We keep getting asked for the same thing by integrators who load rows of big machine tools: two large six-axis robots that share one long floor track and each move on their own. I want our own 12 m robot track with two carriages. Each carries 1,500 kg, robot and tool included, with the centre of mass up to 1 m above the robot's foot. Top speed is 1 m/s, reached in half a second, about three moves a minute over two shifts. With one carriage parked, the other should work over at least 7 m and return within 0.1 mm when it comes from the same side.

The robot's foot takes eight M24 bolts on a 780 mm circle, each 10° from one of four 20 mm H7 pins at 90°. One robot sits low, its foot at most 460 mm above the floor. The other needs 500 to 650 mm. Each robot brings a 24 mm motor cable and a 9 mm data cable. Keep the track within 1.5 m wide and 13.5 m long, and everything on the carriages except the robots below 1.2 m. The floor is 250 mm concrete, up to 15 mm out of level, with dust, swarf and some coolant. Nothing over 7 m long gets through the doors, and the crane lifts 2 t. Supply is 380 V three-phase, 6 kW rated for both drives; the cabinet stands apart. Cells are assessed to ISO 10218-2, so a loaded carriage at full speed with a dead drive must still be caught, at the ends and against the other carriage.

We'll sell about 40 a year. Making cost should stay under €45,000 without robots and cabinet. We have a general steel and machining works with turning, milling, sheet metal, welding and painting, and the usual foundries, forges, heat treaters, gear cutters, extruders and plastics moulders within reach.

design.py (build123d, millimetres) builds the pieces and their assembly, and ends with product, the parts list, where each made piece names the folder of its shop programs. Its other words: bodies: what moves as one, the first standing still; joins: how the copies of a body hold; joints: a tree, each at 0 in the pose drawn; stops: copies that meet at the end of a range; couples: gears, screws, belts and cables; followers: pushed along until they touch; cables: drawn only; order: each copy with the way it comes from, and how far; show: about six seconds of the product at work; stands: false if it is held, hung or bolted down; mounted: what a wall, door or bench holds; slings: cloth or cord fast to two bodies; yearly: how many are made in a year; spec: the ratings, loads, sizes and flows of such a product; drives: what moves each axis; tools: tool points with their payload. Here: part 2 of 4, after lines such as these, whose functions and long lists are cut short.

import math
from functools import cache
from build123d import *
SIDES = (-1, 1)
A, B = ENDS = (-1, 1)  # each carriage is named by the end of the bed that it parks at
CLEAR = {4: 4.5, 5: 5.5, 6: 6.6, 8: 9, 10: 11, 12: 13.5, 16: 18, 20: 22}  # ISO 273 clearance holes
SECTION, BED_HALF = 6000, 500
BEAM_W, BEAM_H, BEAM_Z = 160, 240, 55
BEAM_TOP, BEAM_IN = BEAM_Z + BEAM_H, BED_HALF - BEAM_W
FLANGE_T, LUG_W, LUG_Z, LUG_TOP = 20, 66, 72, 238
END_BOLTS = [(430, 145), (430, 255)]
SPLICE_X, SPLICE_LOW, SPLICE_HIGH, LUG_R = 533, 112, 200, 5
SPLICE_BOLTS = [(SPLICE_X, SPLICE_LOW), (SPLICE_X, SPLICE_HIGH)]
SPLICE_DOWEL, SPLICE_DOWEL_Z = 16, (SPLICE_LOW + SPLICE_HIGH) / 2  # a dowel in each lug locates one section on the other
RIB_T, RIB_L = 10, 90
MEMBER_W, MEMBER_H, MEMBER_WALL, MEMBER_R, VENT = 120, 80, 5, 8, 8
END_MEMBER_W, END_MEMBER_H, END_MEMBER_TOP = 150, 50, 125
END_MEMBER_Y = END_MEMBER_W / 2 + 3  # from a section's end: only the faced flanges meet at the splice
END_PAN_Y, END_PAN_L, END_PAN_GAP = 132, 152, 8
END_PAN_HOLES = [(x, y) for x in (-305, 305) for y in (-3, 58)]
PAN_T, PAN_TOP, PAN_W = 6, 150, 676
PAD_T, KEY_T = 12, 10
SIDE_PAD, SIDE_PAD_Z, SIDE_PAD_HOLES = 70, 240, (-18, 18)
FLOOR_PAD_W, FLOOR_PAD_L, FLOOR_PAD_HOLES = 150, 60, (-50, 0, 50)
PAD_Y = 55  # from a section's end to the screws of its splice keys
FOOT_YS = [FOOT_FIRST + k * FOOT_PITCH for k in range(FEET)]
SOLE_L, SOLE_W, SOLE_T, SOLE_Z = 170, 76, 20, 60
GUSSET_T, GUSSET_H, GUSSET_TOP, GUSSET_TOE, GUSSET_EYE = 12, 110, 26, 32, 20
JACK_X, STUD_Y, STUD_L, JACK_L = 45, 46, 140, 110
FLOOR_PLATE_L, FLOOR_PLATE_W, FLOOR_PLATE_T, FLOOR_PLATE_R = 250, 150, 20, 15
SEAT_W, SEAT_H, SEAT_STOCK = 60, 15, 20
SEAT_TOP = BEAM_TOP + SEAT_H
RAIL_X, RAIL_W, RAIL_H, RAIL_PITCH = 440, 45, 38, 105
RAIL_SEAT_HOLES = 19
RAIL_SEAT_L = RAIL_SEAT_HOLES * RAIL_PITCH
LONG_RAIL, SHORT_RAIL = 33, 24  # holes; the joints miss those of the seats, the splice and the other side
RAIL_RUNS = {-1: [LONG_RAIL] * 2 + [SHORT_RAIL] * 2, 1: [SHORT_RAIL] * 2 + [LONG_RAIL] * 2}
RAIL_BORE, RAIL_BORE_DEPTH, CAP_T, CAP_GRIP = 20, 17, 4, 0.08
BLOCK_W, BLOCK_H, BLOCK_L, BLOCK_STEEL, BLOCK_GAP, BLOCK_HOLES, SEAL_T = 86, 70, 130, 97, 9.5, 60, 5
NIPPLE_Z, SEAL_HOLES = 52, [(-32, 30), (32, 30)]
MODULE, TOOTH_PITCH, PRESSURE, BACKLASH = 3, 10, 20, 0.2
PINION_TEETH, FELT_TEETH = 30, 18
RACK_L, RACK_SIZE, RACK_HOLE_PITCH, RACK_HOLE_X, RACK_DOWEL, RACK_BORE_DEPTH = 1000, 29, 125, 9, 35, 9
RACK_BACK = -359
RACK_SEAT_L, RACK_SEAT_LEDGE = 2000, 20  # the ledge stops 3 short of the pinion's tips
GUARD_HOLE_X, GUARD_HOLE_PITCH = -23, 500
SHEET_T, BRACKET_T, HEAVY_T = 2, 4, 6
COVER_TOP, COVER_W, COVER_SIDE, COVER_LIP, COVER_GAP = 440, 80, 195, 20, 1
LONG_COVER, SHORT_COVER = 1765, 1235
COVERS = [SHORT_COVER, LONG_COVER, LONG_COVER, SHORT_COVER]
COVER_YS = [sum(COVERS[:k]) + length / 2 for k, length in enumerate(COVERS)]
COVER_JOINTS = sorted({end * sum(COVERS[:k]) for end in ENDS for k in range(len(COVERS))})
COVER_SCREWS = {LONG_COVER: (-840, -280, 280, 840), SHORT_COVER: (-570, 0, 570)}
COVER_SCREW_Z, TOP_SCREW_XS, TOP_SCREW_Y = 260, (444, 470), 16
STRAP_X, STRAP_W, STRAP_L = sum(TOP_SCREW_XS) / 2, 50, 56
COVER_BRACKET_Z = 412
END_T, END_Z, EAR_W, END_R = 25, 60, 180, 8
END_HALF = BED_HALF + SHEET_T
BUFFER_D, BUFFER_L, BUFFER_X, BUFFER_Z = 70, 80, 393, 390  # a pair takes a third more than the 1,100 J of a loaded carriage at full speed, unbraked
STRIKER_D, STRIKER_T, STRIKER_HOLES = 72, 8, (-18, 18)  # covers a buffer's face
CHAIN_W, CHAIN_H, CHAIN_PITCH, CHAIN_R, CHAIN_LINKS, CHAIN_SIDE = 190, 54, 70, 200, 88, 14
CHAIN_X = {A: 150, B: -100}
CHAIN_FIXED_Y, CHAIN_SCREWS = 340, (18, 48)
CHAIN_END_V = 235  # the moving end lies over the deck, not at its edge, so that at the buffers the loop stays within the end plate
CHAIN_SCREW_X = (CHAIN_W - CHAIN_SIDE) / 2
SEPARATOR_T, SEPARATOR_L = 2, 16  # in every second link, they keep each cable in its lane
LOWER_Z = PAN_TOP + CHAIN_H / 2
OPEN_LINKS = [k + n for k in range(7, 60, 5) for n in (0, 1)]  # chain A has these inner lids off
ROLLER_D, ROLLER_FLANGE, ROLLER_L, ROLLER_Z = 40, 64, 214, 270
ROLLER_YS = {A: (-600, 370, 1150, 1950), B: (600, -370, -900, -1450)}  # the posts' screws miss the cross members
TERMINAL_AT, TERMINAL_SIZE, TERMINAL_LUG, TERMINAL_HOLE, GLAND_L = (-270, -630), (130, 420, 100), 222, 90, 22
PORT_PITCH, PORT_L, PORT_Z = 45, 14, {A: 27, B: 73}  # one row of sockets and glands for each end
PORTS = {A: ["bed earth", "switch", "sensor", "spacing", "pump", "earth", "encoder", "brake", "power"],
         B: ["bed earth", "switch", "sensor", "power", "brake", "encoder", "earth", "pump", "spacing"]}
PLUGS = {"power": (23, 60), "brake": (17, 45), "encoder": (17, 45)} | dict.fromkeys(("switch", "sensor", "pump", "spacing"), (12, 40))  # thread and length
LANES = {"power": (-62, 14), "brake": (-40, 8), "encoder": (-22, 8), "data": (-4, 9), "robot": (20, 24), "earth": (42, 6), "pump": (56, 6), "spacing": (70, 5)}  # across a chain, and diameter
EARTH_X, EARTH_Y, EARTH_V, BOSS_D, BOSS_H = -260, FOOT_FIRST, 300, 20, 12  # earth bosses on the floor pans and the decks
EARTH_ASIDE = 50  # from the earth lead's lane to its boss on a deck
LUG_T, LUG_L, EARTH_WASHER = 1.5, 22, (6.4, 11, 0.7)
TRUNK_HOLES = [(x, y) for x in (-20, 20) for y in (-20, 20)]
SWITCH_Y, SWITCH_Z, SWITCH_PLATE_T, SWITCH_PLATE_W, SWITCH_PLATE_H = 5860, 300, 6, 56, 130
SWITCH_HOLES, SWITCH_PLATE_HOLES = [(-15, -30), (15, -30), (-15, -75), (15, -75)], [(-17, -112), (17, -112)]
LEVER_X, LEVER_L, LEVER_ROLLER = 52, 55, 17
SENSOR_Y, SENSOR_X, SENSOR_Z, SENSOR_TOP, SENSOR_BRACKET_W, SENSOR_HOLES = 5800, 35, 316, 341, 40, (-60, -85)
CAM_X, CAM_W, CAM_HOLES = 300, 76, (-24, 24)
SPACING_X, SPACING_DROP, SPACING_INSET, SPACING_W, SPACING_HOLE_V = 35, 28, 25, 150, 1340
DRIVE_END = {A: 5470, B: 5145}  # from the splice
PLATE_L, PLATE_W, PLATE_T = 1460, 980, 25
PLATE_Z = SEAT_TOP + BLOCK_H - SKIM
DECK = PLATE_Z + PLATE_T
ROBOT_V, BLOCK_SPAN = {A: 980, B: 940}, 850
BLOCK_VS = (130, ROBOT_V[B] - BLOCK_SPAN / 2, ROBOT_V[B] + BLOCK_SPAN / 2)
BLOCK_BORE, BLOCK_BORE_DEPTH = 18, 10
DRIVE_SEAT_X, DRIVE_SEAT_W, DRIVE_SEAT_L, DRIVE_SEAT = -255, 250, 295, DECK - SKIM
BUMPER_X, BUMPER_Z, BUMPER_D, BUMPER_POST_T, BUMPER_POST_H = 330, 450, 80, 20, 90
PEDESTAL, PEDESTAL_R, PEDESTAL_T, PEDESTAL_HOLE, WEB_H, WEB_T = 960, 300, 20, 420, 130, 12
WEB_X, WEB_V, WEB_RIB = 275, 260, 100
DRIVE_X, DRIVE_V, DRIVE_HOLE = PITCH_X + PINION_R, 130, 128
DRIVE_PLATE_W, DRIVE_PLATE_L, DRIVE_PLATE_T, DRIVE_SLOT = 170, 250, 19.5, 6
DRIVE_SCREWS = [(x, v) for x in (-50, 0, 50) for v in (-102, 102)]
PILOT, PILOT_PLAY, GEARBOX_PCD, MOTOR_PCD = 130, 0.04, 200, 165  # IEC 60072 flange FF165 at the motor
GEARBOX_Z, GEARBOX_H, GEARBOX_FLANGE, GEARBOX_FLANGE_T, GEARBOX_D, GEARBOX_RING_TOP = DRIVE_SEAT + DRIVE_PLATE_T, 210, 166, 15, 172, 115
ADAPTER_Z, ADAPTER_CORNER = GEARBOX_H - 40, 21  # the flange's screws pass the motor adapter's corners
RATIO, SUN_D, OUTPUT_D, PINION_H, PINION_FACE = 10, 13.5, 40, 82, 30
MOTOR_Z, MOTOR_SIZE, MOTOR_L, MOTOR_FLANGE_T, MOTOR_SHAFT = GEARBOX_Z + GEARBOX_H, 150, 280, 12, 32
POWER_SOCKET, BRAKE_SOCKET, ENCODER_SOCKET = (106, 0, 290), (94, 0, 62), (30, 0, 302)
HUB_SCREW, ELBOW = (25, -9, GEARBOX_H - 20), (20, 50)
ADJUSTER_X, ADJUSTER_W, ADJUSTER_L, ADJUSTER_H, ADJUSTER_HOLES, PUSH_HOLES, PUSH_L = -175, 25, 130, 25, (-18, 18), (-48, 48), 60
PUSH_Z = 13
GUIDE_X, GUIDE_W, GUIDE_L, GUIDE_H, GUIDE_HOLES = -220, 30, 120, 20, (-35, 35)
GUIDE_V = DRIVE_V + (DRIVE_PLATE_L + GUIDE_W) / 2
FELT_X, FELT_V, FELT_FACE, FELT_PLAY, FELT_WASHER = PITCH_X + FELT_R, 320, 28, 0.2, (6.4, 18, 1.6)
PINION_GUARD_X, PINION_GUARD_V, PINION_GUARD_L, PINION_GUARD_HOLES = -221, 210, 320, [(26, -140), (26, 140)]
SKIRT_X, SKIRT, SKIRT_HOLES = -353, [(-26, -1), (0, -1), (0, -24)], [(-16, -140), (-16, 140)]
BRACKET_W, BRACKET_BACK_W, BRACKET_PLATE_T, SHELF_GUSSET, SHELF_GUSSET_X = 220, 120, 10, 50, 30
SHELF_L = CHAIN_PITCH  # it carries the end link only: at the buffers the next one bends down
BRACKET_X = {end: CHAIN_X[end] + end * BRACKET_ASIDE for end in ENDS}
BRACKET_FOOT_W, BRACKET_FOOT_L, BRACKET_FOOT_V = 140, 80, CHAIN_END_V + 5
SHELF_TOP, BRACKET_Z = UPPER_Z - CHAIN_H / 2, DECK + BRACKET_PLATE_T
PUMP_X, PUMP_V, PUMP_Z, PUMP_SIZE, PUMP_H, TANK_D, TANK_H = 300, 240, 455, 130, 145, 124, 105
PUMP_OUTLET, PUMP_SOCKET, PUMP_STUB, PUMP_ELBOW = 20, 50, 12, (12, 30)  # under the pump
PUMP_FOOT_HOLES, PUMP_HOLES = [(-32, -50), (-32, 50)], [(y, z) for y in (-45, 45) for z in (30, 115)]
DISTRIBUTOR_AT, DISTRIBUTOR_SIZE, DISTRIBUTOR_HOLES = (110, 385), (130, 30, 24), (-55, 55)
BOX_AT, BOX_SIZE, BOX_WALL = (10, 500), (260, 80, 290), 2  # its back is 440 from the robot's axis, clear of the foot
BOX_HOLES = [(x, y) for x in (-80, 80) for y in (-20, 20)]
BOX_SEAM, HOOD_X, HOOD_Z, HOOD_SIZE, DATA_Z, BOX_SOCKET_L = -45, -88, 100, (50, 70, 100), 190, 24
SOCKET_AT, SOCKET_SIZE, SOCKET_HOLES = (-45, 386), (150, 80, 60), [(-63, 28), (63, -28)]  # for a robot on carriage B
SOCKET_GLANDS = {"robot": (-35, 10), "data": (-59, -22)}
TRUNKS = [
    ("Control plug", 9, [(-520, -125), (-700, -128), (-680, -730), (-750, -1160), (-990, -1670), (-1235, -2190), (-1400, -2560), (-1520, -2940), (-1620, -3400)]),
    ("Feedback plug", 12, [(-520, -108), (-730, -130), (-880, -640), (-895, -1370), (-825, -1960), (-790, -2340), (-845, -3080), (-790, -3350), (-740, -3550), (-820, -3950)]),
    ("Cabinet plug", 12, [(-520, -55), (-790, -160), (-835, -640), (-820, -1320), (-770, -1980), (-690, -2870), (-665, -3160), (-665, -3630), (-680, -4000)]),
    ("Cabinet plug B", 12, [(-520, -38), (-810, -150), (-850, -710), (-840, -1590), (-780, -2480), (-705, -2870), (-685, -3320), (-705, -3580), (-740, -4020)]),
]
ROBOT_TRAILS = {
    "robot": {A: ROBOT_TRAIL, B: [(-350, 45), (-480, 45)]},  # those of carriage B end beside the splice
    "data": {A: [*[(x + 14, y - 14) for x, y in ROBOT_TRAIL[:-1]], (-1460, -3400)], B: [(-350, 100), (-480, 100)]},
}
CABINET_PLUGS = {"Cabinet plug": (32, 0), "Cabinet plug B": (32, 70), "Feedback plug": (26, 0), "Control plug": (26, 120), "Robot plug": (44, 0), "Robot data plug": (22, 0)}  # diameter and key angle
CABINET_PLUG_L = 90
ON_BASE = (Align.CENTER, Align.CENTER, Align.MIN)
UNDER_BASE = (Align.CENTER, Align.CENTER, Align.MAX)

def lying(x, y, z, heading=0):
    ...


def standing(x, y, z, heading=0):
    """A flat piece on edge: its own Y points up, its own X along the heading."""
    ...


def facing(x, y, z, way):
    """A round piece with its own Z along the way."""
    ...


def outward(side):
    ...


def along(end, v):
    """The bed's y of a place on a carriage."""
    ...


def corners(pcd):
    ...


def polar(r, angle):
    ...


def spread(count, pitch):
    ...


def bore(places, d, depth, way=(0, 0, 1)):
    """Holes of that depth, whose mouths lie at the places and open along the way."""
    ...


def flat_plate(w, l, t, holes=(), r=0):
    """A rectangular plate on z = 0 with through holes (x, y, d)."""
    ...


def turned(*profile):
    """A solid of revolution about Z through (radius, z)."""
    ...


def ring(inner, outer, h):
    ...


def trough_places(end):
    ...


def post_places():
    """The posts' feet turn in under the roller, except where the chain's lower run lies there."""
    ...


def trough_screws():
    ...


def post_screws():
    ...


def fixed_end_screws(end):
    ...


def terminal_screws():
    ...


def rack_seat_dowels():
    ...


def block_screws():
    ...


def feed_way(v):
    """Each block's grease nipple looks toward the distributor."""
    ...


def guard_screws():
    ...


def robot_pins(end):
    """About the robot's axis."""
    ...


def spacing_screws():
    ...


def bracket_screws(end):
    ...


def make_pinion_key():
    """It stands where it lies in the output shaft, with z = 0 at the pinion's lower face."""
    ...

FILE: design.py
def make_felt_axle():
    """Grease runs down its bore and out through a cross hole into a groove inside the felt; z = 0 is the wheel's lower face."""
    collar, top, groove = FELT_FACE + FELT_PLAY, PLATE_Z - SEAT_TOP, FELT_FACE * 0.6
    with BuildPart() as axle:
        add(turned((0, -FELT_PLAY), (5.5, -FELT_PLAY), (6, 0.5 - FELT_PLAY), (6, groove - 2.5), (5, groove - 2.5), (5, groove + 2.5), (6, groove + 2.5), (6, top + 18), (0, top + 18)))
        add(hexagon(22, collar, top - collar))
        add(bore([(0, 0, top + 18)], 5, top + 20 - groove), mode=Mode.SUBTRACT)
        add(bore([(6, 0, groove)], 3, 12, (1, 0, 0)), mode=Mode.SUBTRACT)
        add(bore([(0, 0, -FELT_PLAY)], 6, 11, (0, 0, -1)), mode=Mode.SUBTRACT)
    return axle.part



def ring_screws(r=78):
    return [polar(r, 22.5 + 45 * k) for k in range(8)]


def adapter_screws():
    return ring_screws(61)


def make_gearbox_housing():
    """z = 0 is the output flange's face."""
    r, top, adapter = GEARBOX_D / 2, GEARBOX_RING_TOP, ADAPTER_Z
    with BuildPart() as housing:
        add(turned((0, -12), (PILOT / 2 - 1, -12), (PILOT / 2 - PILOT_PLAY / 2, -11), (PILOT / 2 - PILOT_PLAY / 2, 0), (76, 0), (76, 30), (r - 4, 48), (r, 50), (r, 70), (r - 1, 71), (r, 72),
                   (r, top - 3), (r - 3, top), (69, top), (69, adapter - 11), (66, adapter - 8), (55, adapter - 8), (55, adapter), (0, adapter)))
        with BuildSketch():
            RectangleRounded(GEARBOX_FLANGE, GEARBOX_FLANGE, 10)
        extrude(amount=GEARBOX_FLANGE_T)
        with BuildSketch(Plane.XY.offset(adapter)) as square:
            Rectangle(MOTOR_SIZE, MOTOR_SIZE)
            chamfer(square.vertices(), ADAPTER_CORNER)
        extrude(amount=GEARBOX_H - adapter)
        # Seal, output bearings, ring gear, input bearing, hub room and motor pilot
        ring_r = SUN_D * (RATIO - 1) / 2
        add(turned((0, -12), (27.6, -12), (27.6, 0), (50, 0), (50, 62), (ring_r + 0.2, 62), (ring_r + 0.2, 118), (40, 118), (40, 140), (45, 140), (45, GEARBOX_H - 4),
                   (PILOT / 2, GEARBOX_H - 4), (PILOT / 2, GEARBOX_H), (0, GEARBOX_H)), mode=Mode.SUBTRACT)
        add(bore([(x, y, GEARBOX_FLANGE_T) for x, y in corners(GEARBOX_PCD)], CLEAR[10], GEARBOX_FLANGE_T), mode=Mode.SUBTRACT)
        add(bore([(x, y, GEARBOX_H) for x, y in corners(MOTOR_PCD)], 10, 24), mode=Mode.SUBTRACT)
        add(bore([(x, y, top) for x, y in ring_screws()], 6, 35), mode=Mode.SUBTRACT)
        add(bore([(x, y, adapter) for x, y in adapter_screws()], 6, 12, (0, 0, -1)), mode=Mode.SUBTRACT)
        add(bore([(HUB_SCREW[0], -MOTOR_SIZE / 2, HUB_SCREW[2])], 15, 50, (0, -1, 0)), mode=Mode.SUBTRACT)  # way in to the clamping hub's screw
    return housing.part


def make_gearbox_output():
    """Shaft and planet carrier with three planets at their pitch diameters; z = 0 is the pinion's lower face."""
    face, r = GEARBOX_Z - SEAT_TOP, OUTPUT_D / 2
    with BuildPart() as carrier:
        add(turned((6, 1), (r - 1, 1), (r, 2), (r, PINION_H), (27.5, PINION_H), (27.5, face + 63), (55, face + 63), (55, face + 78), (0, face + 78), (0, 32), (6, 32)))
        with Locations((0, 0, face + 78)):
            with PolarLocations(SUN_D * RATIO / 4, 3):
                Cylinder(SUN_D * (RATIO - 2) / 4 - 0.1, 32, align=ON_BASE)
        add(make_pinion_key(), mode=Mode.SUBTRACT)
    return carrier.part


def make_gearbox_input():
    """Sun gear and slit clamping hub."""
    r, top = MOTOR_SHAFT / 2, GEARBOX_H - 8
    with BuildPart() as hub:
        add(turned((0, 80), (SUN_D / 2, 80), (SUN_D / 2, 116), (20, 116), (20, 141), (24, 141), (24, top - 24), (34, top - 24), (34, top), (r, top), (r, 148), (0, 148)))
        with Locations((0, 0, top)):
            Box(40, 2, 24, align=(Align.MIN, Align.CENTER, Align.MAX), mode=Mode.SUBTRACT)
        x, y, z = HUB_SCREW
        add(bore([HUB_SCREW], 14, 30, (0, 1, 0)) + bore([(x, 0, z)], CLEAR[8], -y, (0, 1, 0)) + bore([(x, 0, z)], 8, 30, (0, -1, 0)), mode=Mode.SUBTRACT)
    return hub.part


def make_motor_housing():
    """z = 0 is the flange's face; the encoder's socket looks toward +X, the other two, on the +X face, look up."""
    half = MOTOR_SIZE / 2
    with BuildPart() as housing:
        with BuildSketch() as square:
            Rectangle(MOTOR_SIZE, MOTOR_SIZE)
            chamfer(square.vertices(), 10)
        extrude(amount=MOTOR_L)
        chamfer(housing.edges().group_by(Axis.Z)[-1], 4)
        with BuildSketch(Plane.XY.offset(MOTOR_FLANGE_T)):  # flutes that the flange screws go down
            for x, y in corners(MOTOR_PCD):
                with Locations((x + math.copysign(9, x), y + math.copysign(9, y))):
                    RectangleRounded(36, 36, 9)
        extrude(amount=MOTOR_L, mode=Mode.SUBTRACT)
        for z in (50, MOTOR_L - 35):  # seams of the end shields
            with BuildSketch(Plane.XY.offset(z)):
                Rectangle(2 * MOTOR_SIZE, 2 * MOTOR_SIZE)
                Rectangle(MOTOR_SIZE - 1, MOTOR_SIZE - 1, mode=Mode.SUBTRACT)
            extrude(amount=1, mode=Mode.SUBTRACT)
        Cylinder(PILOT / 2 - PILOT_PLAY / 2, 3.5, align=UNDER_BASE)
        with Locations((0, 0, MOTOR_L)):
            Cone(62, 52, 6, align=ON_BASE)
            Box(36, 30, 36, align=ON_BASE)
        with Locations(facing(*ENCODER_SOCKET, (1, 0, 0))):
            Cylinder(17 / 2, ENCODER_SOCKET[0], align=UNDER_BASE)
        for (x, y, z), d in ((POWER_SOCKET, 23), (BRAKE_SOCKET, 17)):
            with Locations((half - 1, y, z - 26)):
                Box(x - half + d / 2 + 2, d + 4, d + 2, align=(Align.MIN, Align.CENTER, Align.CENTER))
            with Locations((x, y, z)):
                Cylinder(d / 2, 26, align=UNDER_BASE)
        # Front bearing, winding, brake, rear bearing and encoder
        add(turned((0, -4), (17.6, -4), (17.6, 6), (36, 6), (36, 26), (60, 26), (60, 215), (31, 215), (31, 235), (40, 235), (40, 272), (0, 272)), mode=Mode.SUBTRACT)
        add(bore([(x, y, MOTOR_FLANGE_T) for x, y in corners(MOTOR_PCD)], CLEAR[10], MOTOR_FLANGE_T), mode=Mode.SUBTRACT)
    return housing.part


def make_motor_rotor():
    r = MOTOR_SHAFT / 2
    return turned((0, -58), (r - 1, -58), (r, -57), (r, -4), (17.5, -4), (17.5, 45), (37, 45), (37, 155), (15, 155), (15, 190), (50, 190), (50, 196), (15, 196), (15, 234), (6, 234), (6, 262), (0, 262))


def make_motor_winding():
    return turned((40, 30), (56, 30), (56, 45), (60, 45), (60, 155), (56, 155), (56, 170), (40, 170), (40, 155), (37.6, 155), (37.6, 45), (40, 45))


def make_motor_brake():
    return turned((17, 180), (60, 180), (60, 215), (17, 215), (17, 196.2), (52, 196.2), (52, 189.8), (17, 189.8))


def make_motor_encoder():
    return turned((6.1, 238), (33, 238), (33, 235), (39, 235), (39, 242), (29, 242), (29, 268), (0, 268), (0, 263), (6.1, 263))


def plug(thread, length):
    """A round plug whose coupling nut screws 10 deep over its socket; z = 0 is the socket's mouth."""
    r = thread / 2
    return turned((0, 0), (r, 0), (r, -10), (r + 2.5, -10), (r + 2.5, 12), (r + 1, 13), (r + 1, length - 14), (r - 1, length - 12), (r - 1, length), (0, length))


def elbow_plug(thread, reach, rise):
    """An angled plug; its cable leaves along -X."""
    r = thread / 2
    with BuildPart() as elbow:
        add(turned((0, 0), (r, 0), (r, -10), (r + 2.5, -10), (r + 2.5, 4), (r + 1, 5), (r + 1, reach + 10), (0, reach + 10)))
        with Locations(facing(0, 0, reach, (-1, 0, 0))):
            Cylinder(r - 0.5, rise, align=ON_BASE)
    return elbow.part


# Bought: cable chain

def chain_loop(end):
    """From the fixed end to the centre of the loop."""
    moving = DRIVE_END[end] - CHAIN_END_V - CHAIN_FIXED_Y
    return (CHAIN_LINKS * CHAIN_PITCH - math.pi * CHAIN_R + moving) / 2


def chain(end):
    """Closed links from the fixed end along +Y, up round the loop and back; z = 0 is the lower run's middle."""
    lower, total = chain_loop(end), CHAIN_LINKS * CHAIN_PITCH
    moving, h, inner = 2 * lower + math.pi * CHAIN_R - total, CHAIN_H / 2, CHAIN_W / 2 - CHAIN_SIDE

    def link(k):
        """The middle of a link, with its Y along the chain."""
        s = (k + 0.5) * CHAIN_PITCH
        turn = min(max((s - lower) / CHAIN_R, 0), math.pi)
        y = min(s, lower) + CHAIN_R * math.sin(turn) - max(s - lower - math.pi * CHAIN_R, 0)
        z = max(CHAIN_R * (1 - math.cos(turn)), 0.3 * CHAIN_PITCH * math.sin(turn))  # the link that leaves the pan rocks on its heel
        return Location((0, y, z), (math.degrees(turn), 0, 0))

    def band(outside, inside, x0, x1):
        """The layer between two distances from the chain's middle, which are positive toward the outside of the loop."""
        with BuildSketch(Plane.YZ.offset(x0)) as layer:
            with BuildLine():
                for w in (outside, inside):
                    Line((0, -w), (lower, -w))
                    ThreePointArc((lower, -w), (lower + CHAIN_R + w, CHAIN_R), (lower, 2 * CHAIN_R + w))
                    Line((lower, 2 * CHAIN_R + w), (moving, 2 * CHAIN_R + w))
                Line((0, -outside), (0, -inside))
                Line((moving, 2 * CHAIN_R + outside), (moving, 2 * CHAIN_R + inside))
            make_face()
        return Solid.extrude(layer.sketch.face(), (x1 - x0, 0, 0))

    with BuildPart() as cheek:
        with BuildSketch(Plane.YZ):
            RectangleRounded(CHAIN_PITCH - 12, CHAIN_H - 1, 4)
            with Locations((CHAIN_PITCH / 2 - 3, 0)):
                Circle(h - 9)
            with Locations((-CHAIN_PITCH / 2 - 3, 0)):
                Circle(h - 5, mode=Mode.SUBTRACT)
        extrude(amount=(CHAIN_SIDE - 1) / 2, both=True)
    with BuildPart() as lid:
        with Locations((0, 0, h - 3.5)):
            Box(2 * inner - 2, CHAIN_PITCH - 16, 4)
        with Locations((0, 12, h - 1)):
            Box(2 * inner - 44, 1.5, 3, mode=Mode.SUBTRACT)
            with GridLocations(2 * inner - 26, 0, 2, 1):
                Box(6, 14, 3, mode=Mode.SUBTRACT)
    with BuildPart() as clamp:  # grips the cables at each end
        with BuildSketch(Plane.XZ):
            Rectangle(2 * inner + 2, CHAIN_H - 10)
            for lane, d in LANES.values():
                with Locations((end * lane, 0)):
                    Circle(d / 2, mode=Mode.SUBTRACT)
        extrude(amount=-12)
    with BuildPart() as separators:  # one link's set, each midway between two cables
        lanes = sorted(LANES.values())
        with Locations(*[(end * (left + left_d / 2 + right - right_d / 2) / 2, 0, 0) for (left, left_d), (right, right_d) in zip(lanes, lanes[1:])]):
            Box(SEPARATOR_T, SEPARATOR_L, CHAIN_H - 10)
    opened = OPEN_LINKS if end == A else []
    with BuildPart() as wall:
        add(band(h - 2, 2 - h, inner, CHAIN_W / 2 - 2))
        with Locations(*[link(k) * Pos(CHAIN_SCREW_X, 0, 0) for k in (0, CHAIN_LINKS - 1)]):
            Box(CHAIN_SIDE, CHAIN_PITCH, CHAIN_H)
        add(bore([(CHAIN_SCREW_X, y0 + y, z + h) for y in CHAIN_SCREWS for y0, z in ((0, 0), (moving, 2 * CHAIN_R))], CLEAR[6], CHAIN_H), mode=Mode.SUBTRACT)
        with Locations(*[link(k) * Pos(CHAIN_SCREW_X + 0.5, 0, 0) for k in range(1, CHAIN_LINKS - 1)]):
            add(cheek.part)
    with BuildPart() as links:
        add(band(4 - h, 6 - h, -inner - 0.5, inner + 0.5))
        if opened:
            with Locations(*[link(k) for k in opened]):
                Box(CHAIN_W, CHAIN_PITCH, CHAIN_H, mode=Mode.SUBTRACT)
        add(band(h - 4, h - 6, -inner - 0.5, inner + 0.5))
        lids = [link(k) * Rot(0, turn, 0) * lid.part for k in range(CHAIN_LINKS) for turn in (0, 180) if turn or k not in opened]
        with Locations((0, 0, 0), (0, moving, 2 * CHAIN_R)):
            add(clamp.part)
        with Locations(*[link(k) for k in range(1, CHAIN_LINKS, 2)]):
            add(separators.part)
        add([wall.part, wall.part.mirror(Plane.YZ), *lids])
    return links.part


def make_chain_a():
    return chain(A)


def make_chain_b():
    return chain(B)


def make_roller():
    """Its flanges lead the chain in and keep it on, with 2 of play a side."""
    r, rim, half = ROLLER_D / 2, ROLLER_FLANGE / 2, ROLLER_L / 2
    side = [(0, half - 16), (4, half - 16), (4, half), (7.5, half), (7.5, half - 3), (rim, half - 3), (rim, half - 6), (r, CHAIN_W / 2 + 2)]
    return turned(*[(x, -z) for x, z in side], *side[::-1])


# Bought: buffers, switches, lubrication, boxes

def buffer(d, length, stud):
    """Polyurethane on a steel back with an M12 stud; z = 0 is its back."""
    return turned((0, -stud), (6, -stud), (6, 0), (d / 2, 0), (d / 2, length - 8), (d / 2 - 2, length - 2), (d / 2 - 8, length), (0, length))


def make_limit_switch():
    """The lever's axis is Z; its own -Y points down."""
    with BuildPart() as switch:
        with BuildSketch():
            with Locations((0, -52)):
                RectangleRounded(42, 72, 4)
        extrude(amount=20)
        with Locations((0, -52, 0)):
            Box(20, 68, 42, align=ON_BASE)
        with Locations((0, -1, 4)):
            Box(30, 34, 38, align=ON_BASE)
        with Locations(facing(0, -86, 20, (0, -1, 0))):
            Cylinder(8, 16, align=ON_BASE)
        add(bore([(x, y, 20) for x, y in SWITCH_HOLES], CLEAR[5], 20), mode=Mode.SUBTRACT)
        add(turned((0, 14), (6.05, 14), (6.05, 20), (4.05, 20), (4.05, 42), (0, 42)), mode=Mode.SUBTRACT)
    return switch.part


def make_switch_lever():
    z = LEVER_X - SWITCH_PLATE_T
    with BuildPart() as lever:
        add(turned((0, 14.05), (6, 14.05), (6, 19.95), (4, 19.95), (4, z), (0, z)))
        with BuildSketch(Plane.XY.offset(z)):
            Circle(9)
            with Locations((0, LEVER_L / 2)):
                SlotCenterToCenter(LEVER_L, 10, rotation=90)
        extrude(amount=6)
        with Locations((0, LEVER_L, z + 6)):
            Cylinder(LEVER_ROLLER / 2, 7, align=ON_BASE)
    return lever.part


def make_sensor():
    """z = 0 is its active face."""
    return turned((0, -70), (4, -70), (4, -62), (8, -60), (9, -52), (9, -10), (8.2, -10), (8.2, -1), (7.2, 0), (0, 0))


def make_pump():
    """z = 0 is its underside, x = 0 its back."""
    with BuildPart() as pump:
        with BuildSketch():
            with Locations((PUMP_SIZE / 2, 0)):
                RectangleRounded(PUMP_SIZE, PUMP_SIZE, 12)
        extrude(amount=PUMP_H)
        with Locations((PUMP_SIZE / 2, 0, PUMP_H)):
            Cylinder(TANK_D / 2 - 4, 10, align=ON_BASE)
        with Locations((PUMP_SIZE * 0.6, 0, 55)):
            Box(64, PUMP_SIZE + 4, 80)  # control panel, on either face
        with Locations((PUMP_OUTLET, 0, 0)):
            Cylinder(7, PUMP_STUB, align=UNDER_BASE)
        with Locations((PUMP_SOCKET, 0, 0)):
            Cylinder(12 / 2, PUMP_STUB, align=UNDER_BASE)
        add(bore([(0, y, z) for y, z in PUMP_HOLES], 8, 16, (-1, 0, 0)), mode=Mode.SUBTRACT)
    return pump.part


def make_pump_tank():
    r = TANK_D / 2
    return turned((r - 4, 0), (r, 0), (r, TANK_H - 12), (r + 2, TANK_H - 12), (r + 2, TANK_H - 2), (r - 2, TANK_H), (0, TANK_H), (0, TANK_H - 4), (r - 4, TANK_H - 4))


def make_distributor():
    w, l, h = DISTRIBUTOR_SIZE
    with BuildPart() as block:
        add(flat_plate(w, l, h, [(x, 0, CLEAR[6]) for x in DISTRIBUTOR_HOLES]))
        with Locations(*[facing(x, 0, h / 2, (0, 1, 0)) for x in spread(4, 24)]):
            Cylinder(5, l + 24)
    return block.part


def terminal_port(end, name):
    """The mouth of a socket or gland, on the terminal box's +X wall."""
    return Vector(TERMINAL_SIZE[0] / 2 + PORT_L, -spread(len(PORTS[end]), PORT_PITCH)[PORTS[end].index(name)], PORT_Z[end])


def make_terminal_box():
    w, l, h = TERMINAL_SIZE
    with BuildPart() as box:
        add(flat_plate(40, 2 * TERMINAL_LUG + 20, BRACKET_T, [(0, side * TERMINAL_LUG, CLEAR[6]) for side in SIDES], 5))
        with BuildSketch():
            RectangleRounded(w, l, 3)
        extrude(amount=h)
        for end in ENDS:
            for name in PORTS[end]:
                add(bore([terminal_port(end, name)], PLUGS[name][0] if name in PLUGS else 17, PORT_L, (1, 0, 0)))
        with Locations((0, 0, h / 2 + 1)):
            Box(w - 6, l - 6, h - 8, mode=Mode.SUBTRACT)
        with Locations((0, 120, 4)):
            Box(45, 150, 40, align=ON_BASE)  # terminal strip
        with Locations(*TRUNK_HOLES):
            Cylinder(11, GLAND_L, align=UNDER_BASE)
        add(bore([(x, y, 5) for x, y in TRUNK_HOLES], 12, GLAND_L + 5), mode=Mode.SUBTRACT)
    return box.part


def make_earth_lug():
    """Its barrel lies along +X."""
    with BuildPart() as lug:
        with BuildSketch():
            Circle(6)
            Rectangle(LUG_L - 10, 6, align=(Align.MIN, Align.CENTER))
            Circle(6.5 / 2, mode=Mode.SUBTRACT)
        extrude(amount=LUG_T)
        with Locations(facing(LUG_L, 0, 4, (1, 0, 0))):
            Cylinder(3.5, 13, align=UNDER_BASE)
    return lug.part


def make_junction_box():
    """Open at the top. The chain's cables plug into the panel on its -Y face; the robot's own leads into its -X wall"""
    w, l, h = BOX_SIZE
    with BuildPart() as box:
        with BuildSketch():
            RectangleRounded(w, l, 4)
        extrude(amount=h - BOX_WALL)
        with Locations((0, 0, BOX_WALL)):
            Box(w - 2 * BOX_WALL, l - 2 * BOX_WALL, h, align=ON_BASE, mode=Mode.SUBTRACT)
        with Locations(*[(x, y, h - BOX_WALL) for x, y in box_lid_screws()]):
            Box(22, 22, 14, align=UNDER_BASE)
        with Locations((BOX_SEAM, -l / 2, 0)):
            Box(1.5, BOX_WALL / 2, h, align=ON_BASE, mode=Mode.SUBTRACT)
        with Locations(*[facing(x, -l / 2, z, (0, -1, 0)) for x in (14 - w / 2, BOX_SEAM - 12, BOX_SEAM + 12, w / 2 - 14) for z in (20, h - 22)]):
            Cone(4.5, 3, 2.5, align=ON_BASE)  # screws of panel and door
        with Locations((HOOD_X, -l / 2, HOOD_Z)):
            Box(*HOOD_SIZE, align=(Align.CENTER, Align.MAX, Align.CENTER))  # power connector's hood
        with Locations(facing(HOOD_X, -l / 2, DATA_Z, (0, -1, 0))):
            Cylinder(11, BOX_SOCKET_L, align=ON_BASE)
        with Locations(*[facing(HOOD_X + x, -l / 2, DATA_Z + 45, (0, -1, 0)) for x in (-15, 20)]):
            Cylinder(4, 14, align=ON_BASE)  # earth studs
        for z, d in ((HOOD_Z, 40), (DATA_Z, 22)):
            with Locations(facing(-w / 2, 0, z, (-1, 0, 0))):
                Cylinder(d / 2, BOX_SOCKET_L, align=ON_BASE)
        add(bore([(x, y, BOX_WALL) for x, y in BOX_HOLES], CLEAR[6], BOX_WALL), mode=Mode.SUBTRACT)
        add(bore([(x, y, h - BOX_WALL) for x, y in box_lid_screws()], 5, 14), mode=Mode.SUBTRACT)
    return box.part


def box_lid_screws():
    return [(x, y) for x in spread(2, BOX_SIZE[0] - 25) for y in spread(2, BOX_SIZE[1] - 25)]


def make_robot_socket():
    """The chain's two robot cables enter by glands; the robot's own leads plug in beside them"""
    w, l, h = SOCKET_SIZE
    with BuildPart() as housing:
        add(flat_plate(w, l, h, [(x, -v, CLEAR[6]) for x, v in SOCKET_HOLES], 6))
        for (x, v), d in (*[(at, LANES[name][1] + 9) for name, at in SOCKET_GLANDS.items()], ((12, -8), 40), ((56, 20), 22)):
            with Locations((x, -v, h)):
                Cylinder(d / 2, PORT_L, align=ON_BASE)
    return housing.part


def cabinet_plug(name):
    """Its size and the place of its key let it into its own socket only."""
    (d, key), length = CABINET_PLUGS[name], CABINET_PLUG_L
    r = d / 2
    with BuildPart() as shell:
        add(turned((0, 0), (r, 0), (r, 25), (r - 2, 27), (r - 2, length - 25), (r, length - 23), (r, length), (r - 4, length), (r - 4, length - 15), (0, length - 15)))
        with Locations(lying(*polar(r - 4, key), length, key)):
            Box(4, 3, 15, align=UNDER_BASE)
    return shell.part


def make_box_lid():
    return flat_plate(BOX_SIZE[0], BOX_SIZE[1], BOX_WALL, [(x, y, CLEAR[5]) for x, y in box_lid_screws()], 4)


# Standard parts

CAP_HEADS = {5: (8.5, 4), 6: (10, 5), 8: (13, 6), 10: (16, 8), 12: (18, 10), 16: (24, 14), 20: (30, 17)}  # head and key
BUTTON_HEADS = {4: (7.6, 2.2, 2.5), 5: (9.5, 2.75, 3), 6: (10.5, 3.3, 4), 8: (14, 4.4, 5)}  # head, height and key

FLAT_HEADS = {8: (17.92, 5)}  # head and key
HEXAGONS = {10: (16, 6.4, 8.4), 12: (18, 7.5, 10.8), 16: (24, 10, 14.8)}  # flats, bolt head and nut
WASHERS = {6: (6.4, 12, 1.6), 10: (10.5, 20, 2), 16: (17, 30, 3), 20: (21, 37, 3)}


def hexagon(flats, z, h):
    with BuildPart() as prism:
        with BuildSketch(Plane.XY.offset(z)):
            RegularPolygon(flats / 2, 6, major_radius=False)
        extrude(amount=h)
    return prism.part


@cache
def cap_screw(d, length):
    head, key = CAP_HEADS[d]
    with BuildPart() as screw:
        add(turned((0, -length), (d / 2, -length), (d / 2, 0), (head / 2, 0), (head / 2, 0.9 * d), (head / 2 - 0.1 * d, d), (0, d)))
        add(hexagon(key, 0.45 * d, d), mode=Mode.SUBTRACT)
    return screw.part


@cache
def button_screw(d, length):
    head, h, key = BUTTON_HEADS[d]
    with BuildPart() as screw:
        add(turned((0, -length), (d / 2, -length), (d / 2, 0), (head / 2, 0), (head / 2, 0.2 * h), (0.4 * head, 0.65 * h), (0.24 * head, h), (0, h)))
        add(hexagon(key, 0.35 * h, h), mode=Mode.SUBTRACT)
    return screw.part


def countersunk_screw(d, length):
    head, key = FLAT_HEADS[d]
    with BuildPart() as screw:
        add(turned((0, -length), (d / 2, -length), (d / 2, (d - head) / 2), (head / 2, 0), (0, 0)))
        add(hexagon(key, -0.44 * d, d), mode=Mode.SUBTRACT)
    return screw.part


def hex_bolt(d, length):
    with BuildPart() as bolt:
        add(hexagon(HEXAGONS[d][0], 0, HEXAGONS[d][1]))
        Cylinder(d / 2, length, align=UNDER_BASE)
    return bolt.part


def nut(d, flats=None, h=None):
    with BuildPart() as part:
        add(hexagon(flats or HEXAGONS[d][0], 0, h or HEXAGONS[d][2]))
        Hole(d / 2)
    return part.part


def dome_nut():
    with BuildPart() as part:
        add(hexagon(18, 0, 9.6))
        add(turned((0, 9), (8.55, 9), (8.55, 15.5), *[(8.55 * math.cos(a), 15.5 + 8.5 * math.sin(a)) for a in (math.pi * k / 8 for k in (1, 2, 3))], (0, 24)))
        Cylinder(12 / 2, 14.4, align=ON_BASE, mode=Mode.SUBTRACT)
    return part.part


def rod(d, length):
    with BuildPart() as part:
        Cylinder(d / 2, length, align=UNDER_BASE)
    return part.part


def dowel(d, length):
    return turned((0, 0), (0.4 * d, 0), (d / 2, 0.1 * d), (d / 2, length - 0.1 * d), (0.4 * d, length), (0, length))


def washer(d):
    return ring(*WASHERS[d])


# Where every copy stands. Lists run from the A end to the B end, and from the rack side across.

UP, DOWN = (0, 0, 1), (0, 0, -1)
BEAMS = [(end, side) for end in ENDS for side in SIDES]
BEAM_ENDS = [(end, side, way) for end, side in BEAMS for way in ENDS]
STATIONS = [(side, end * SECTION / 2 + y - SECTION / 2) for end, side in BEAMS for y in FOOT_YS]
COVER_PLACES = [(side, end * y, length) for end, side in BEAMS for y, length in zip(COVER_YS, COVERS)]
RAIL_HOLES = [(side * RAIL_X, y) for side in SIDES for y in spread(6 * RAIL_SEAT_HOLES, RAIL_PITCH)]
RAILS = [(side * RAIL_X, (sum(run[:k]) + (holes - sum(run)) / 2) * RAIL_PITCH, holes) for side, run in RAIL_RUNS.items() for k, holes in enumerate(run)]
RACK_YS, RACK_SEAT_YS = spread(2 * SECTION // RACK_L - 1, RACK_L), spread(2 * SECTION // RACK_SEAT_L, RACK_SEAT_L)
BLOCKS = [lying(side * RAIL_X, along(end, v), SEAT_TOP, outward(-end * feed_way(v))) for end in ENDS for side in SIDES for v in BLOCK_VS]
BLOCK_FACES = [(side * RAIL_X, along(end, v), way) for end in ENDS for way in ENDS for side in SIDES for v in BLOCK_VS]


def section_end(end, way, inset):
    return end * SECTION / 2 + way * (SECTION / 2 - inset)


def on_feet(y, z):
    return [Pos(side * (BED_HALF + JACK_X), station + dy, z) for side, station in STATIONS for dy in y]


def on_carriages(*spots, ends=ENDS):
    """Upright places (x, v, z) on each carriage."""
    return [Pos(x, along(end, v), z) for end in ends for x, v, z in spots]


def on_drives(spots, z):
    return on_carriages(*[(DRIVE_X + x, DRIVE_V + v, z) for x, v in spots])


def on_motors(socket):
    return on_drives([socket[:2]], MOTOR_Z + socket[2])


def in_mesh(x, v, teeth):
    """Places of a wheel on each carriage, rolled along the rack to where the carriage stands."""
    return [lying(x, along(end, v), SEAT_TOP, along(end, v) * 360 / (teeth * TOOTH_PITCH) % 360) for end in ENDS]


def on_end_faces(x_of, holes, t):
    return [facing(x_of(end) + x, along(end, -t), PLATE_Z + PLATE_T / 2, (0, end, 0)) for end in ENDS for x in holes]


def on_inner_face(y, z, off=0):
    """On the plain beam's inner face; the piece's own Y points up."""
    return Location(Plane((BEAM_IN - off, y, z), x_dir=(0, -1, 0), z_dir=(-1, 0, 0)))


def on_switches(holes, off):
    return [on_inner_face(end * SWITCH_Y + y, SWITCH_Z + z, off) for end in ENDS for y, z in holes]


def on_ports(*names):
    return [facing(*(Vector(*TERMINAL_AT, PAN_TOP) + terminal_port(end, name)), (1, 0, 0)) for end in ENDS for name in names]


def on_floor(name, trail):
    """A plug at the end of a cable that lies on the floor."""
    return facing(*trail[-1], CABINET_PLUGS[name][0] / 2, Vector(trail[-1]) - Vector(trail[-2]))


def on_spacing_axes(v):
    return [facing(-end * SPACING_X, along(end, v), PLATE_Z - SPACING_DROP, (0, -end, 0)) for end in ENDS]


def on_pads(end, z):
    return [Pos(0, along(end, ROBOT_V[end]), z) * Rot(0, 0, 90 * k) * Pos(*robot_pins(end)[0]) for k in range(4)]


def raised(places, z):
    return [place * Pos(0, 0, z) for place in places]


PINIONS = in_mesh(DRIVE_X, DRIVE_V, PINION_TEETH)
PEDESTAL_AT = Pos(0, along(B, ROBOT_V[B]), DECK)
END_PANS = [lying(0, end * (SECTION - END_PAN_Y), END_MEMBER_TOP, outward(end)) for end in ENDS]
BED_BOSSES = [Pos(EARTH_X, end * EARTH_Y, PAN_TOP) for end in ENDS]
DECK_BOSSES = [Pos(CHAIN_X[end] + LANES["earth"][0] - EARTH_ASIDE, along(end, EARTH_V), DECK) for end in ENDS]
FELT_ENDS = [facing(FELT_X, along(end, FELT_V), SEAT_TOP - FELT_PLAY, DOWN) for end in ENDS]
RIB_OUT = (WEB_T + WEB_RIB) / 2
PLACES = {
    "Beam": [lying(side * (BED_HALF - BEAM_W / 2), end * SECTION / 2, BEAM_Z + BEAM_H / 2, outward(side)) for end, side in BEAMS],
    "Beam flange": [standing(0, section_end(end, way, FLANGE_T / 2), 0, outward(side)) for end, side, way in BEAM_ENDS],
    "Flange rib": [Location(Plane((side * BED_HALF, section_end(end, way, FLANGE_T), z), x_dir=(side, 0, 0), z_dir=(0, 0, -side * way)))
                   for end, side, way in BEAM_ENDS for z in (LUG_Z + RIB_T / 2, LUG_TOP - RIB_T / 2)],
    "Cross member": [lying(0, y, PAN_TOP - PAN_T - MEMBER_H / 2, 90) for side, y in STATIONS if side < 0],
    "End member": [lying(0, section_end(end, way, END_MEMBER_Y), END_MEMBER_TOP - END_MEMBER_H / 2, 90 * way) for end in ENDS for way in ENDS],
    "Floor pan A": [Pos(0, A * SECTION / 2, PAN_TOP - PAN_T)],
    "Floor pan B": [Pos(0, B * SECTION / 2, PAN_TOP - PAN_T)],
    "End pan": END_PANS,
    "End pan screw": [place * Pos(x, y, SHEET_T) for place in END_PANS for x, y in END_PAN_HOLES],
    "Rail seat": [lying(side * (RAIL_X - RAIL_W / 2), end * (k + 0.5) * RAIL_SEAT_L, BEAM_TOP, outward(side)) for end, side in BEAMS for k in range(3)],
    "Rack seat": [Pos(RACK_BACK, y, BEAM_TOP) for y in RACK_SEAT_YS],
    "Side pad": [standing(side * BEAM_IN, section_end(end, way, PAD_Y), SIDE_PAD_Z, -90 * side) for end, side, way in BEAM_ENDS],
    "Floor pad": [Pos(0, section_end(end, way, PAD_Y), END_MEMBER_TOP) for end in ENDS for way in ENDS],
    "Foot sole": [lying(side * (BED_HALF + SOLE_W / 2), y, SOLE_Z, outward(side)) for side, y in STATIONS],
    "Foot gusset": [standing(side * BED_HALF, y + way * (SOLE_L + GUSSET_T) / 2, SOLE_Z, outward(side)) for side, y in STATIONS for way in ENDS],
    "Floor plate": [lying(side * (BED_HALF + FLOOR_PLATE_W / 2), y, 0, outward(side)) for side, y in STATIONS],
    "Foot stud": on_feet((-STUD_Y, STUD_Y), STUD_L + 2),
    "Stud washer": on_feet((-STUD_Y, STUD_Y), SOLE_Z + SOLE_T),
    "Stud nut": on_feet((-STUD_Y, STUD_Y), SOLE_Z + SOLE_T + WASHERS[16][2]),
    "Jack bolt": on_feet([0], FLOOR_PLATE_T + JACK_L),
    "Jack nut": on_feet([0], SOLE_Z + SOLE_T),
    "Splice dowel": [facing(side * SPLICE_X, -FLANGE_T, SPLICE_DOWEL_Z, (0, 1, 0)) for side in SIDES],
    "Splice bolt": [facing(side * x, FLANGE_T, z, (0, 1, 0)) for side in SIDES for x, z in SPLICE_BOLTS],
    "Splice nut": [facing(side * x, -FLANGE_T, z, (0, -1, 0)) for side in SIDES for x, z in SPLICE_BOLTS],
    "Side key": [standing(side * (BEAM_IN - PAD_T), 0, SIDE_PAD_Z, -90 * side) for side in SIDES],
    "Floor key": [Pos(0, 0, END_MEMBER_TOP + PAD_T)],
    "Key screw": [facing(side * (BEAM_IN - PAD_T - KEY_T), end * PAD_Y, SIDE_PAD_Z + z, (-side, 0, 0)) for side in SIDES for end in ENDS for z in SIDE_PAD_HOLES]
    + [Pos(x, end * PAD_Y, END_MEMBER_TOP + PAD_T + KEY_T) for end in ENDS for x in FLOOR_PAD_HOLES],
    "Rail": [Pos(x, y, SEAT_TOP) for x, y, holes in RAILS if holes == LONG_RAIL],
    "Short rail": [Pos(x, y, SEAT_TOP) for x, y, holes in RAILS if holes == SHORT_RAIL],
    "Rail screw": [Pos(x, y, SEAT_TOP + RAIL_H - RAIL_BORE_DEPTH) for x, y in RAIL_HOLES],
    "Rail cap": [Pos(x, y, SEAT_TOP + RAIL_H) for x, y in RAIL_HOLES],
    "Rack": [Pos(RACK_BACK, y, SEAT_TOP) for y in RACK_YS],
    "Half rack": [Pos(RACK_BACK, A * (SECTION - RACK_L / 4), SEAT_TOP)],
    "Half rack B": [Pos(RACK_BACK, B * (SECTION - RACK_L / 4), SEAT_TOP)],
    "Rack screw": [Pos(RACK_BACK + RACK_HOLE_X, y, SEAT_TOP + RACK_SIZE - RACK_BORE_DEPTH) for y in spread(2 * SECTION // RACK_HOLE_PITCH, RACK_HOLE_PITCH)],
    "Rack dowel": [Pos(RACK_BACK + x, at + y, BEAM_TOP + 2) for at in RACK_SEAT_YS for x, y in rack_seat_dowels()],
    "Rack guard": [Pos(RACK_BACK, y, BEAM_TOP + SEAT_STOCK) for y in RACK_SEAT_YS],
    "Rack guard screw": [Pos(RACK_BACK + GUARD_HOLE_X, at + y, BEAM_TOP + SEAT_STOCK + SHEET_T) for at in RACK_SEAT_YS for y in spread(4, GUARD_HOLE_PITCH)],
    "Trough wall": trough_places(A) + trough_places(B),
    "Trough screw": trough_screws(),
    "Roller post": post_places(),
    "Post screw": post_screws(),
    "Roller": [facing(CHAIN_X[end], y, ROLLER_Z, (1, 0, 0)) for end in ENDS for y in ROLLER_YS[end]],
    "Roller screw": [facing(CHAIN_X[end] + side * (ROLLER_L / 2 + BRACKET_T), y, ROLLER_Z, (side, 0, 0)) for side in SIDES for end in ENDS for y in ROLLER_YS[end]],
    "Terminal box": [Pos(*TERMINAL_AT, PAN_TOP)],
    "Terminal screw": terminal_screws(),
    "Box power plug": on_ports("power"),
    "Box brake plug": on_ports("brake"),
    "Box encoder plug": on_ports("encoder"),
    "Box signal plug": on_ports("switch", "sensor", "pump", "spacing"),
    "Bed boss": BED_BOSSES,
    "Bed lug": raised(BED_BOSSES, BOSS_H),
    "Bed earth washer": raised(BED_BOSSES, BOSS_H + LUG_T),
    "Bed earth screw": raised(BED_BOSSES, BOSS_H + LUG_T + EARTH_WASHER[2]),
    "Switch plate": on_switches([(0, 0)], 0),
    "Switch plate screw": on_switches(SWITCH_PLATE_HOLES, SWITCH_PLATE_T),
    "Limit switch": on_switches([(0, 0)], SWITCH_PLATE_T),
    "Switch lever": on_switches([(0, 0)], SWITCH_PLATE_T),
    "Switch screw": on_switches(SWITCH_HOLES, SWITCH_PLATE_T + 20),
    "Sensor bracket": [lying(BEAM_IN, end * SENSOR_Y, SENSOR_Z, 180) for end in ENDS],
    "Sensor bracket screw": [on_inner_face(end * SENSOR_Y, SENSOR_Z + z, BRACKET_T) for end in ENDS for z in SENSOR_HOLES],
    "Sensor": [Pos(BEAM_IN - SENSOR_X, end * SENSOR_Y, SENSOR_TOP) for end in ENDS],
    "Sensor nut": [Pos(BEAM_IN - SENSOR_X, end * SENSOR_Y, z) for z in (SENSOR_Z, SENSOR_Z - BRACKET_T - 4) for end in ENDS],
    "End plate": [standing(0, end * (SECTION + END_T / 2), 0) for end in ENDS],
    "End plate washer": [facing(side * x, end * (SECTION + END_T), z, (0, end, 0)) for end, side in BEAMS for x, z in END_BOLTS],
    "End plate bolt": [facing(side * x, end * (SECTION + END_T + WASHERS[20][2]), z, (0, end, 0)) for end, side in BEAMS for x, z in END_BOLTS],
    "End buffer": [facing(side * BUFFER_X, end * SECTION, BUFFER_Z, (0, -end, 0)) for end, side in BEAMS],
    "Buffer nut": [facing(side * BUFFER_X, end * (SECTION + END_T), BUFFER_Z, (0, end, 0)) for end, side in BEAMS],
    "Cover bracket": [lying(side * STRAP_X, end * SECTION, COVER_TOP - SHEET_T, -90 * end) for end, side in BEAMS],
    "Cover bracket screw": [facing(side * x, end * (SECTION - HEAVY_T), COVER_BRACKET_Z, (0, -end, 0)) for end, side in BEAMS for x in TOP_SCREW_XS],
    "Long cover": [lying(side * BED_HALF, y, COVER_TOP, outward(side)) for side, y, length in COVER_PLACES if length == LONG_COVER],
    "Short cover": [lying(side * BED_HALF, y, COVER_TOP, outward(side)) for side, y, length in COVER_PLACES if length == SHORT_COVER],
    "Cover screw": [facing(side * END_HALF, y + s, COVER_SCREW_Z, (side, 0, 0)) for wanted in SIDES for side, y, length in COVER_PLACES if side == wanted for s in COVER_SCREWS[length]],
    "Cover strap": [Pos(side * STRAP_X, y, COVER_TOP - SHEET_T - HEAVY_T) for side in SIDES for y in COVER_JOINTS],
    "Cover top screw": [Pos(side * x, y + way * (length / 2 - TOP_SCREW_Y), COVER_TOP) for side, y, length in COVER_PLACES for way in ENDS for x in TOP_SCREW_XS],
    "Chain A": [lying(CHAIN_X[A], A * CHAIN_FIXED_Y, LOWER_Z, outward(A))],
    "Chain B": [lying(CHAIN_X[B], B * CHAIN_FIXED_Y, LOWER_Z, outward(B))],
    "Fixed end screw": fixed_end_screws(A) + fixed_end_screws(B),
    **{name: [on_floor(name, trail)] for name, _, trail in TRUNKS},
    "Robot plug": [on_floor("Robot plug", ROBOT_TRAILS["robot"][end]) for end in ENDS],
    "Robot data plug": [on_floor("Robot data plug", ROBOT_TRAILS["data"][end]) for end in ENDS],
}
A_ONLY = {
    "Carriage plate A": on_carriages((0, 0, PLATE_Z), ends=[A]),
    "Robot pad": on_pads(A, DECK),
    "Junction box": on_carriages((*BOX_AT, DECK), ends=[A]),
    "Box screw": on_carriages(*[(BOX_AT[0] + x, BOX_AT[1] + v, DECK + BOX_WALL) for x, v in BOX_HOLES], ends=[A]),
    "Box lid": on_carriages((*BOX_AT, DECK + BOX_SIZE[2] - BOX_WALL), ends=[A]),
    "Lid screw": on_carriages(*[(BOX_AT[0] + x, BOX_AT[1] + v, DECK + BOX_SIZE[2]) for x, v in box_lid_screws()], ends=[A]),
}
B_ONLY = {
    "Carriage plate B": on_carriages((0, 0, PLATE_Z), ends=[B]),
    "Long web": [PEDESTAL_AT * standing(side * WEB_X, 0, 0, 90) for side in SIDES],
    "Cross web": [PEDESTAL_AT * standing(0, end * WEB_V, 0) for end in ENDS],
    "Pedestal rib": [PEDESTAL_AT * standing(side * (WEB_X + RIB_OUT), y, 0) for side in SIDES for y in spread(3, WEB_V)] + [PEDESTAL_AT * standing(0, end * (WEB_V + RIB_OUT), 0, 90) for end in ENDS],
    "Pedestal top": [PEDESTAL_AT * Pos(0, 0, WEB_H)],
    "Pedestal pad": on_pads(B, DECK + WEB_H + PEDESTAL_T),
    "Bumper": [facing(side * BUMPER_X, along(B, PLATE_L), BUMPER_Z, (0, -1, 0)) for side in SIDES],
    "Robot socket": on_carriages((*SOCKET_AT, DECK), ends=[B]),
    "Socket screw": on_carriages(*[(SOCKET_AT[0] + x, SOCKET_AT[1] + v, DECK + SOCKET_SIZE[2]) for x, v in SOCKET_HOLES], ends=[B]),
}
ON_BOTH = {
    "Block": BLOCKS,
    "Block seal": [Pos(x, y + way * (BLOCK_L + SEAL_T) / 2, SEAT_TOP) for x, y, way in BLOCK_FACES],
    "Seal screw": [facing(x + dx, y + way * (BLOCK_L / 2 + SEAL_T), SEAT_TOP + z, (0, way, 0)) for x, y, way in BLOCK_FACES for dx, z in SEAL_HOLES],
    "Block screw": on_carriages(*[(x, v, DECK - BLOCK_BORE_DEPTH) for x, v in block_screws()]),
    "Bumper post": [standing(side * BUMPER_X, along(end, PLATE_L - BUMPER_POST_T / 2), DECK) for end, side in BEAMS],
    "Bumper rib": [standing(side * BUMPER_X + x, along(end, PLATE_L - BUMPER_POST_T), DECK, 90 * end) for end, side in BEAMS for x in spread(2, BUMPER_D - RIB_T)],
    "Striker": [standing(side * BUFFER_X, along(end, 0), BUFFER_Z, outward(-end)) for end, side in BEAMS],
    "Striker screw": [facing(side * BUFFER_X + x, along(end, -STRIKER_T), BUFFER_Z, (0, end, 0)) for end, side in BEAMS for x in STRIKER_HOLES],
    "Spacing bracket": [lying(0, along(end, PLATE_L - SPACING_INSET), PLATE_Z, -90 * end) for end in ENDS],
    "Spacing screw": [facing(x, along(end, v), PLATE_Z - BRACKET_T, DOWN) for end in ENDS for x, v in spacing_screws()],
    "Spacing sensor": on_spacing_axes(PLATE_L),
    "Spacing nut": [place * Pos(0, 0, z) for place in on_spacing_axes(PLATE_L - SPACING_INSET) for z in (0, -BRACKET_T - 4)],
    "Drive plate": on_drives([(0, 0)], DRIVE_SEAT),
    "Drive washer": on_drives(DRIVE_SCREWS, GEARBOX_Z),
    "Drive screw": on_drives(DRIVE_SCREWS, GEARBOX_Z + WASHERS[10][2]),
    "Adjuster block": on_carriages((ADJUSTER_X, DRIVE_V, DRIVE_SEAT)),
    "Adjuster screw": on_carriages(*[(ADJUSTER_X, DRIVE_V + v, DRIVE_SEAT + ADJUSTER_H) for v in ADJUSTER_HOLES]),
    "Push screw": [facing(DRIVE_X + DRIVE_PLATE_W / 2 + PUSH_L, along(end, DRIVE_V + v), DRIVE_SEAT + PUSH_Z, (1, 0, 0)) for end in ENDS for v in PUSH_HOLES],
    "Push nut": [facing(ADJUSTER_X + ADJUSTER_W / 2, along(end, DRIVE_V + v), DRIVE_SEAT + PUSH_Z, (1, 0, 0)) for end in ENDS for v in PUSH_HOLES],
    "Guide bar": on_carriages((GUIDE_X, GUIDE_V, DRIVE_SEAT)),
    "Guide screw": on_carriages(*[(GUIDE_X + x, GUIDE_V, DRIVE_SEAT + GUIDE_H - BLOCK_BORE_DEPTH) for x in GUIDE_HOLES]),
    "Gearbox housing": on_drives([(0, 0)], GEARBOX_Z),
    "Output bearing": on_carriages(*[(DRIVE_X, DRIVE_V, GEARBOX_Z + z) for z in (0, 40)]),
    "Input bearing": on_drives([(0, 0)], GEARBOX_Z + 120),
    "Ring gear screw": on_drives(ring_screws(), GEARBOX_Z + GEARBOX_RING_TOP),
    "Adapter screw": [place * Rot(180, 0, 0) for place in on_drives(adapter_screws(), GEARBOX_Z + ADAPTER_Z)],
    "Gearbox screw": on_drives(corners(GEARBOX_PCD), GEARBOX_Z + GEARBOX_FLANGE_T),
    "Motor housing": on_drives([(0, 0)], MOTOR_Z),
    "Motor winding": on_drives([(0, 0)], MOTOR_Z),
    "Motor brake": on_drives([(0, 0)], MOTOR_Z),
    "Motor encoder": on_drives([(0, 0)], MOTOR_Z),
    "Front bearing": on_drives([(0, 0)], MOTOR_Z + 6),
    "Rear bearing": on_drives([(0, 0)], MOTOR_Z + 217),
    "Motor screw": on_drives(corners(MOTOR_PCD), MOTOR_Z + MOTOR_FLANGE_T),
    "Power plug": on_motors(POWER_SOCKET),
    "Brake plug": on_motors(BRAKE_SOCKET),
    "Encoder plug": [place * Rot(0, 90, 0) for place in on_motors(ENCODER_SOCKET)],
    "Felt axle": on_carriages((FELT_X, FELT_V, SEAT_TOP)),
    "Felt washer": FELT_ENDS,
    "Felt screw": raised(FELT_ENDS, FELT_WASHER[2]),
    "Pinion guard": on_carriages((PINION_GUARD_X, PINION_GUARD_V, PLATE_Z)),
    "Guard end": [standing(PINION_GUARD_X, along(end, PINION_GUARD_V) + y, PLATE_Z) for end in ENDS for y in spread(2, PINION_GUARD_L + SHEET_T)],
    "Guard skirt": on_carriages((SKIRT_X, PINION_GUARD_V, PLATE_Z)),
    "Pinion guard screw": [facing(x, along(end, v), PLATE_Z - SHEET_T, DOWN) for end in ENDS for x, v in guard_screws()],
    "Deck boss": DECK_BOSSES,
    "Deck lug": raised(DECK_BOSSES, BOSS_H),
    "Deck earth washer": raised(DECK_BOSSES, BOSS_H + LUG_T),
    "Deck earth screw": raised(DECK_BOSSES, BOSS_H + LUG_T + EARTH_WASHER[2]),
    "Bracket foot": [lying(BRACKET_X[end], along(end, BRACKET_FOOT_V), DECK, outward(end)) for end in ENDS],
    "Bracket back": [standing(BRACKET_X[end], along(end, CHAIN_END_V - BRACKET_PLATE_T / 2), BRACKET_Z) for end in ENDS],
    "Bracket shelf": [lying(CHAIN_X[end], along(end, CHAIN_END_V - SHELF_L / 2), SHELF_TOP - BRACKET_PLATE_T, outward(end)) for end in ENDS],
    "Bracket gusset": [standing(BRACKET_X[end] + side * SHELF_GUSSET_X, along(end, CHAIN_END_V - BRACKET_PLATE_T), BRACKET_Z, 90 * end) for end, side in BEAMS],
    "Bracket screw": [Pos(x, along(end, v), BRACKET_Z) for end in ENDS for x, v in bracket_screws(end)],
    "Moving end screw": [Pos(CHAIN_X[end] + side * CHAIN_SCREW_X, along(end, CHAIN_END_V - v), SHELF_TOP + CHAIN_H) for end, side in BEAMS for v in CHAIN_SCREWS],
    "Cam": [lying(CAM_X, along(end, 0), PLATE_Z, -90 * end) for end in ENDS],
    "Cam washer": on_end_faces(lambda end: CAM_X, CAM_HOLES, BRACKET_T),
    "Cam screw": on_end_faces(lambda end: CAM_X, CAM_HOLES, BRACKET_T + WASHERS[6][2]),
    "Pump bracket": on_carriages((PUMP_X, PUMP_V, DECK)),
    "Pump foot screw": on_carriages(*[(PUMP_X + x, PUMP_V + v, DECK + HEAVY_T) for x, v in PUMP_FOOT_HOLES]),
    "Pump": on_carriages((PUMP_X, PUMP_V, PUMP_Z)),
    "Pump tank": on_carriages((PUMP_X + PUMP_SIZE / 2, PUMP_V, PUMP_Z + PUMP_H)),
    "Pump plug": [Location(Plane((PUMP_X + PUMP_SOCKET, along(end, PUMP_V), PUMP_Z - PUMP_STUB), x_dir=(0, -end, 0), z_dir=DOWN)) for end in ENDS],
    "Pump screw": [facing(PUMP_X - HEAVY_T, along(end, PUMP_V + v), PUMP_Z + z, (-1, 0, 0)) for end in ENDS for v, z in PUMP_HOLES],
    "Distributor": on_carriages((*DISTRIBUTOR_AT, DECK)),
    "Distributor screw": on_carriages(*[(DISTRIBUTOR_AT[0] + x, DISTRIBUTOR_AT[1], DECK + DISTRIBUTOR_SIZE[2]) for x in DISTRIBUTOR_HOLES]),
}
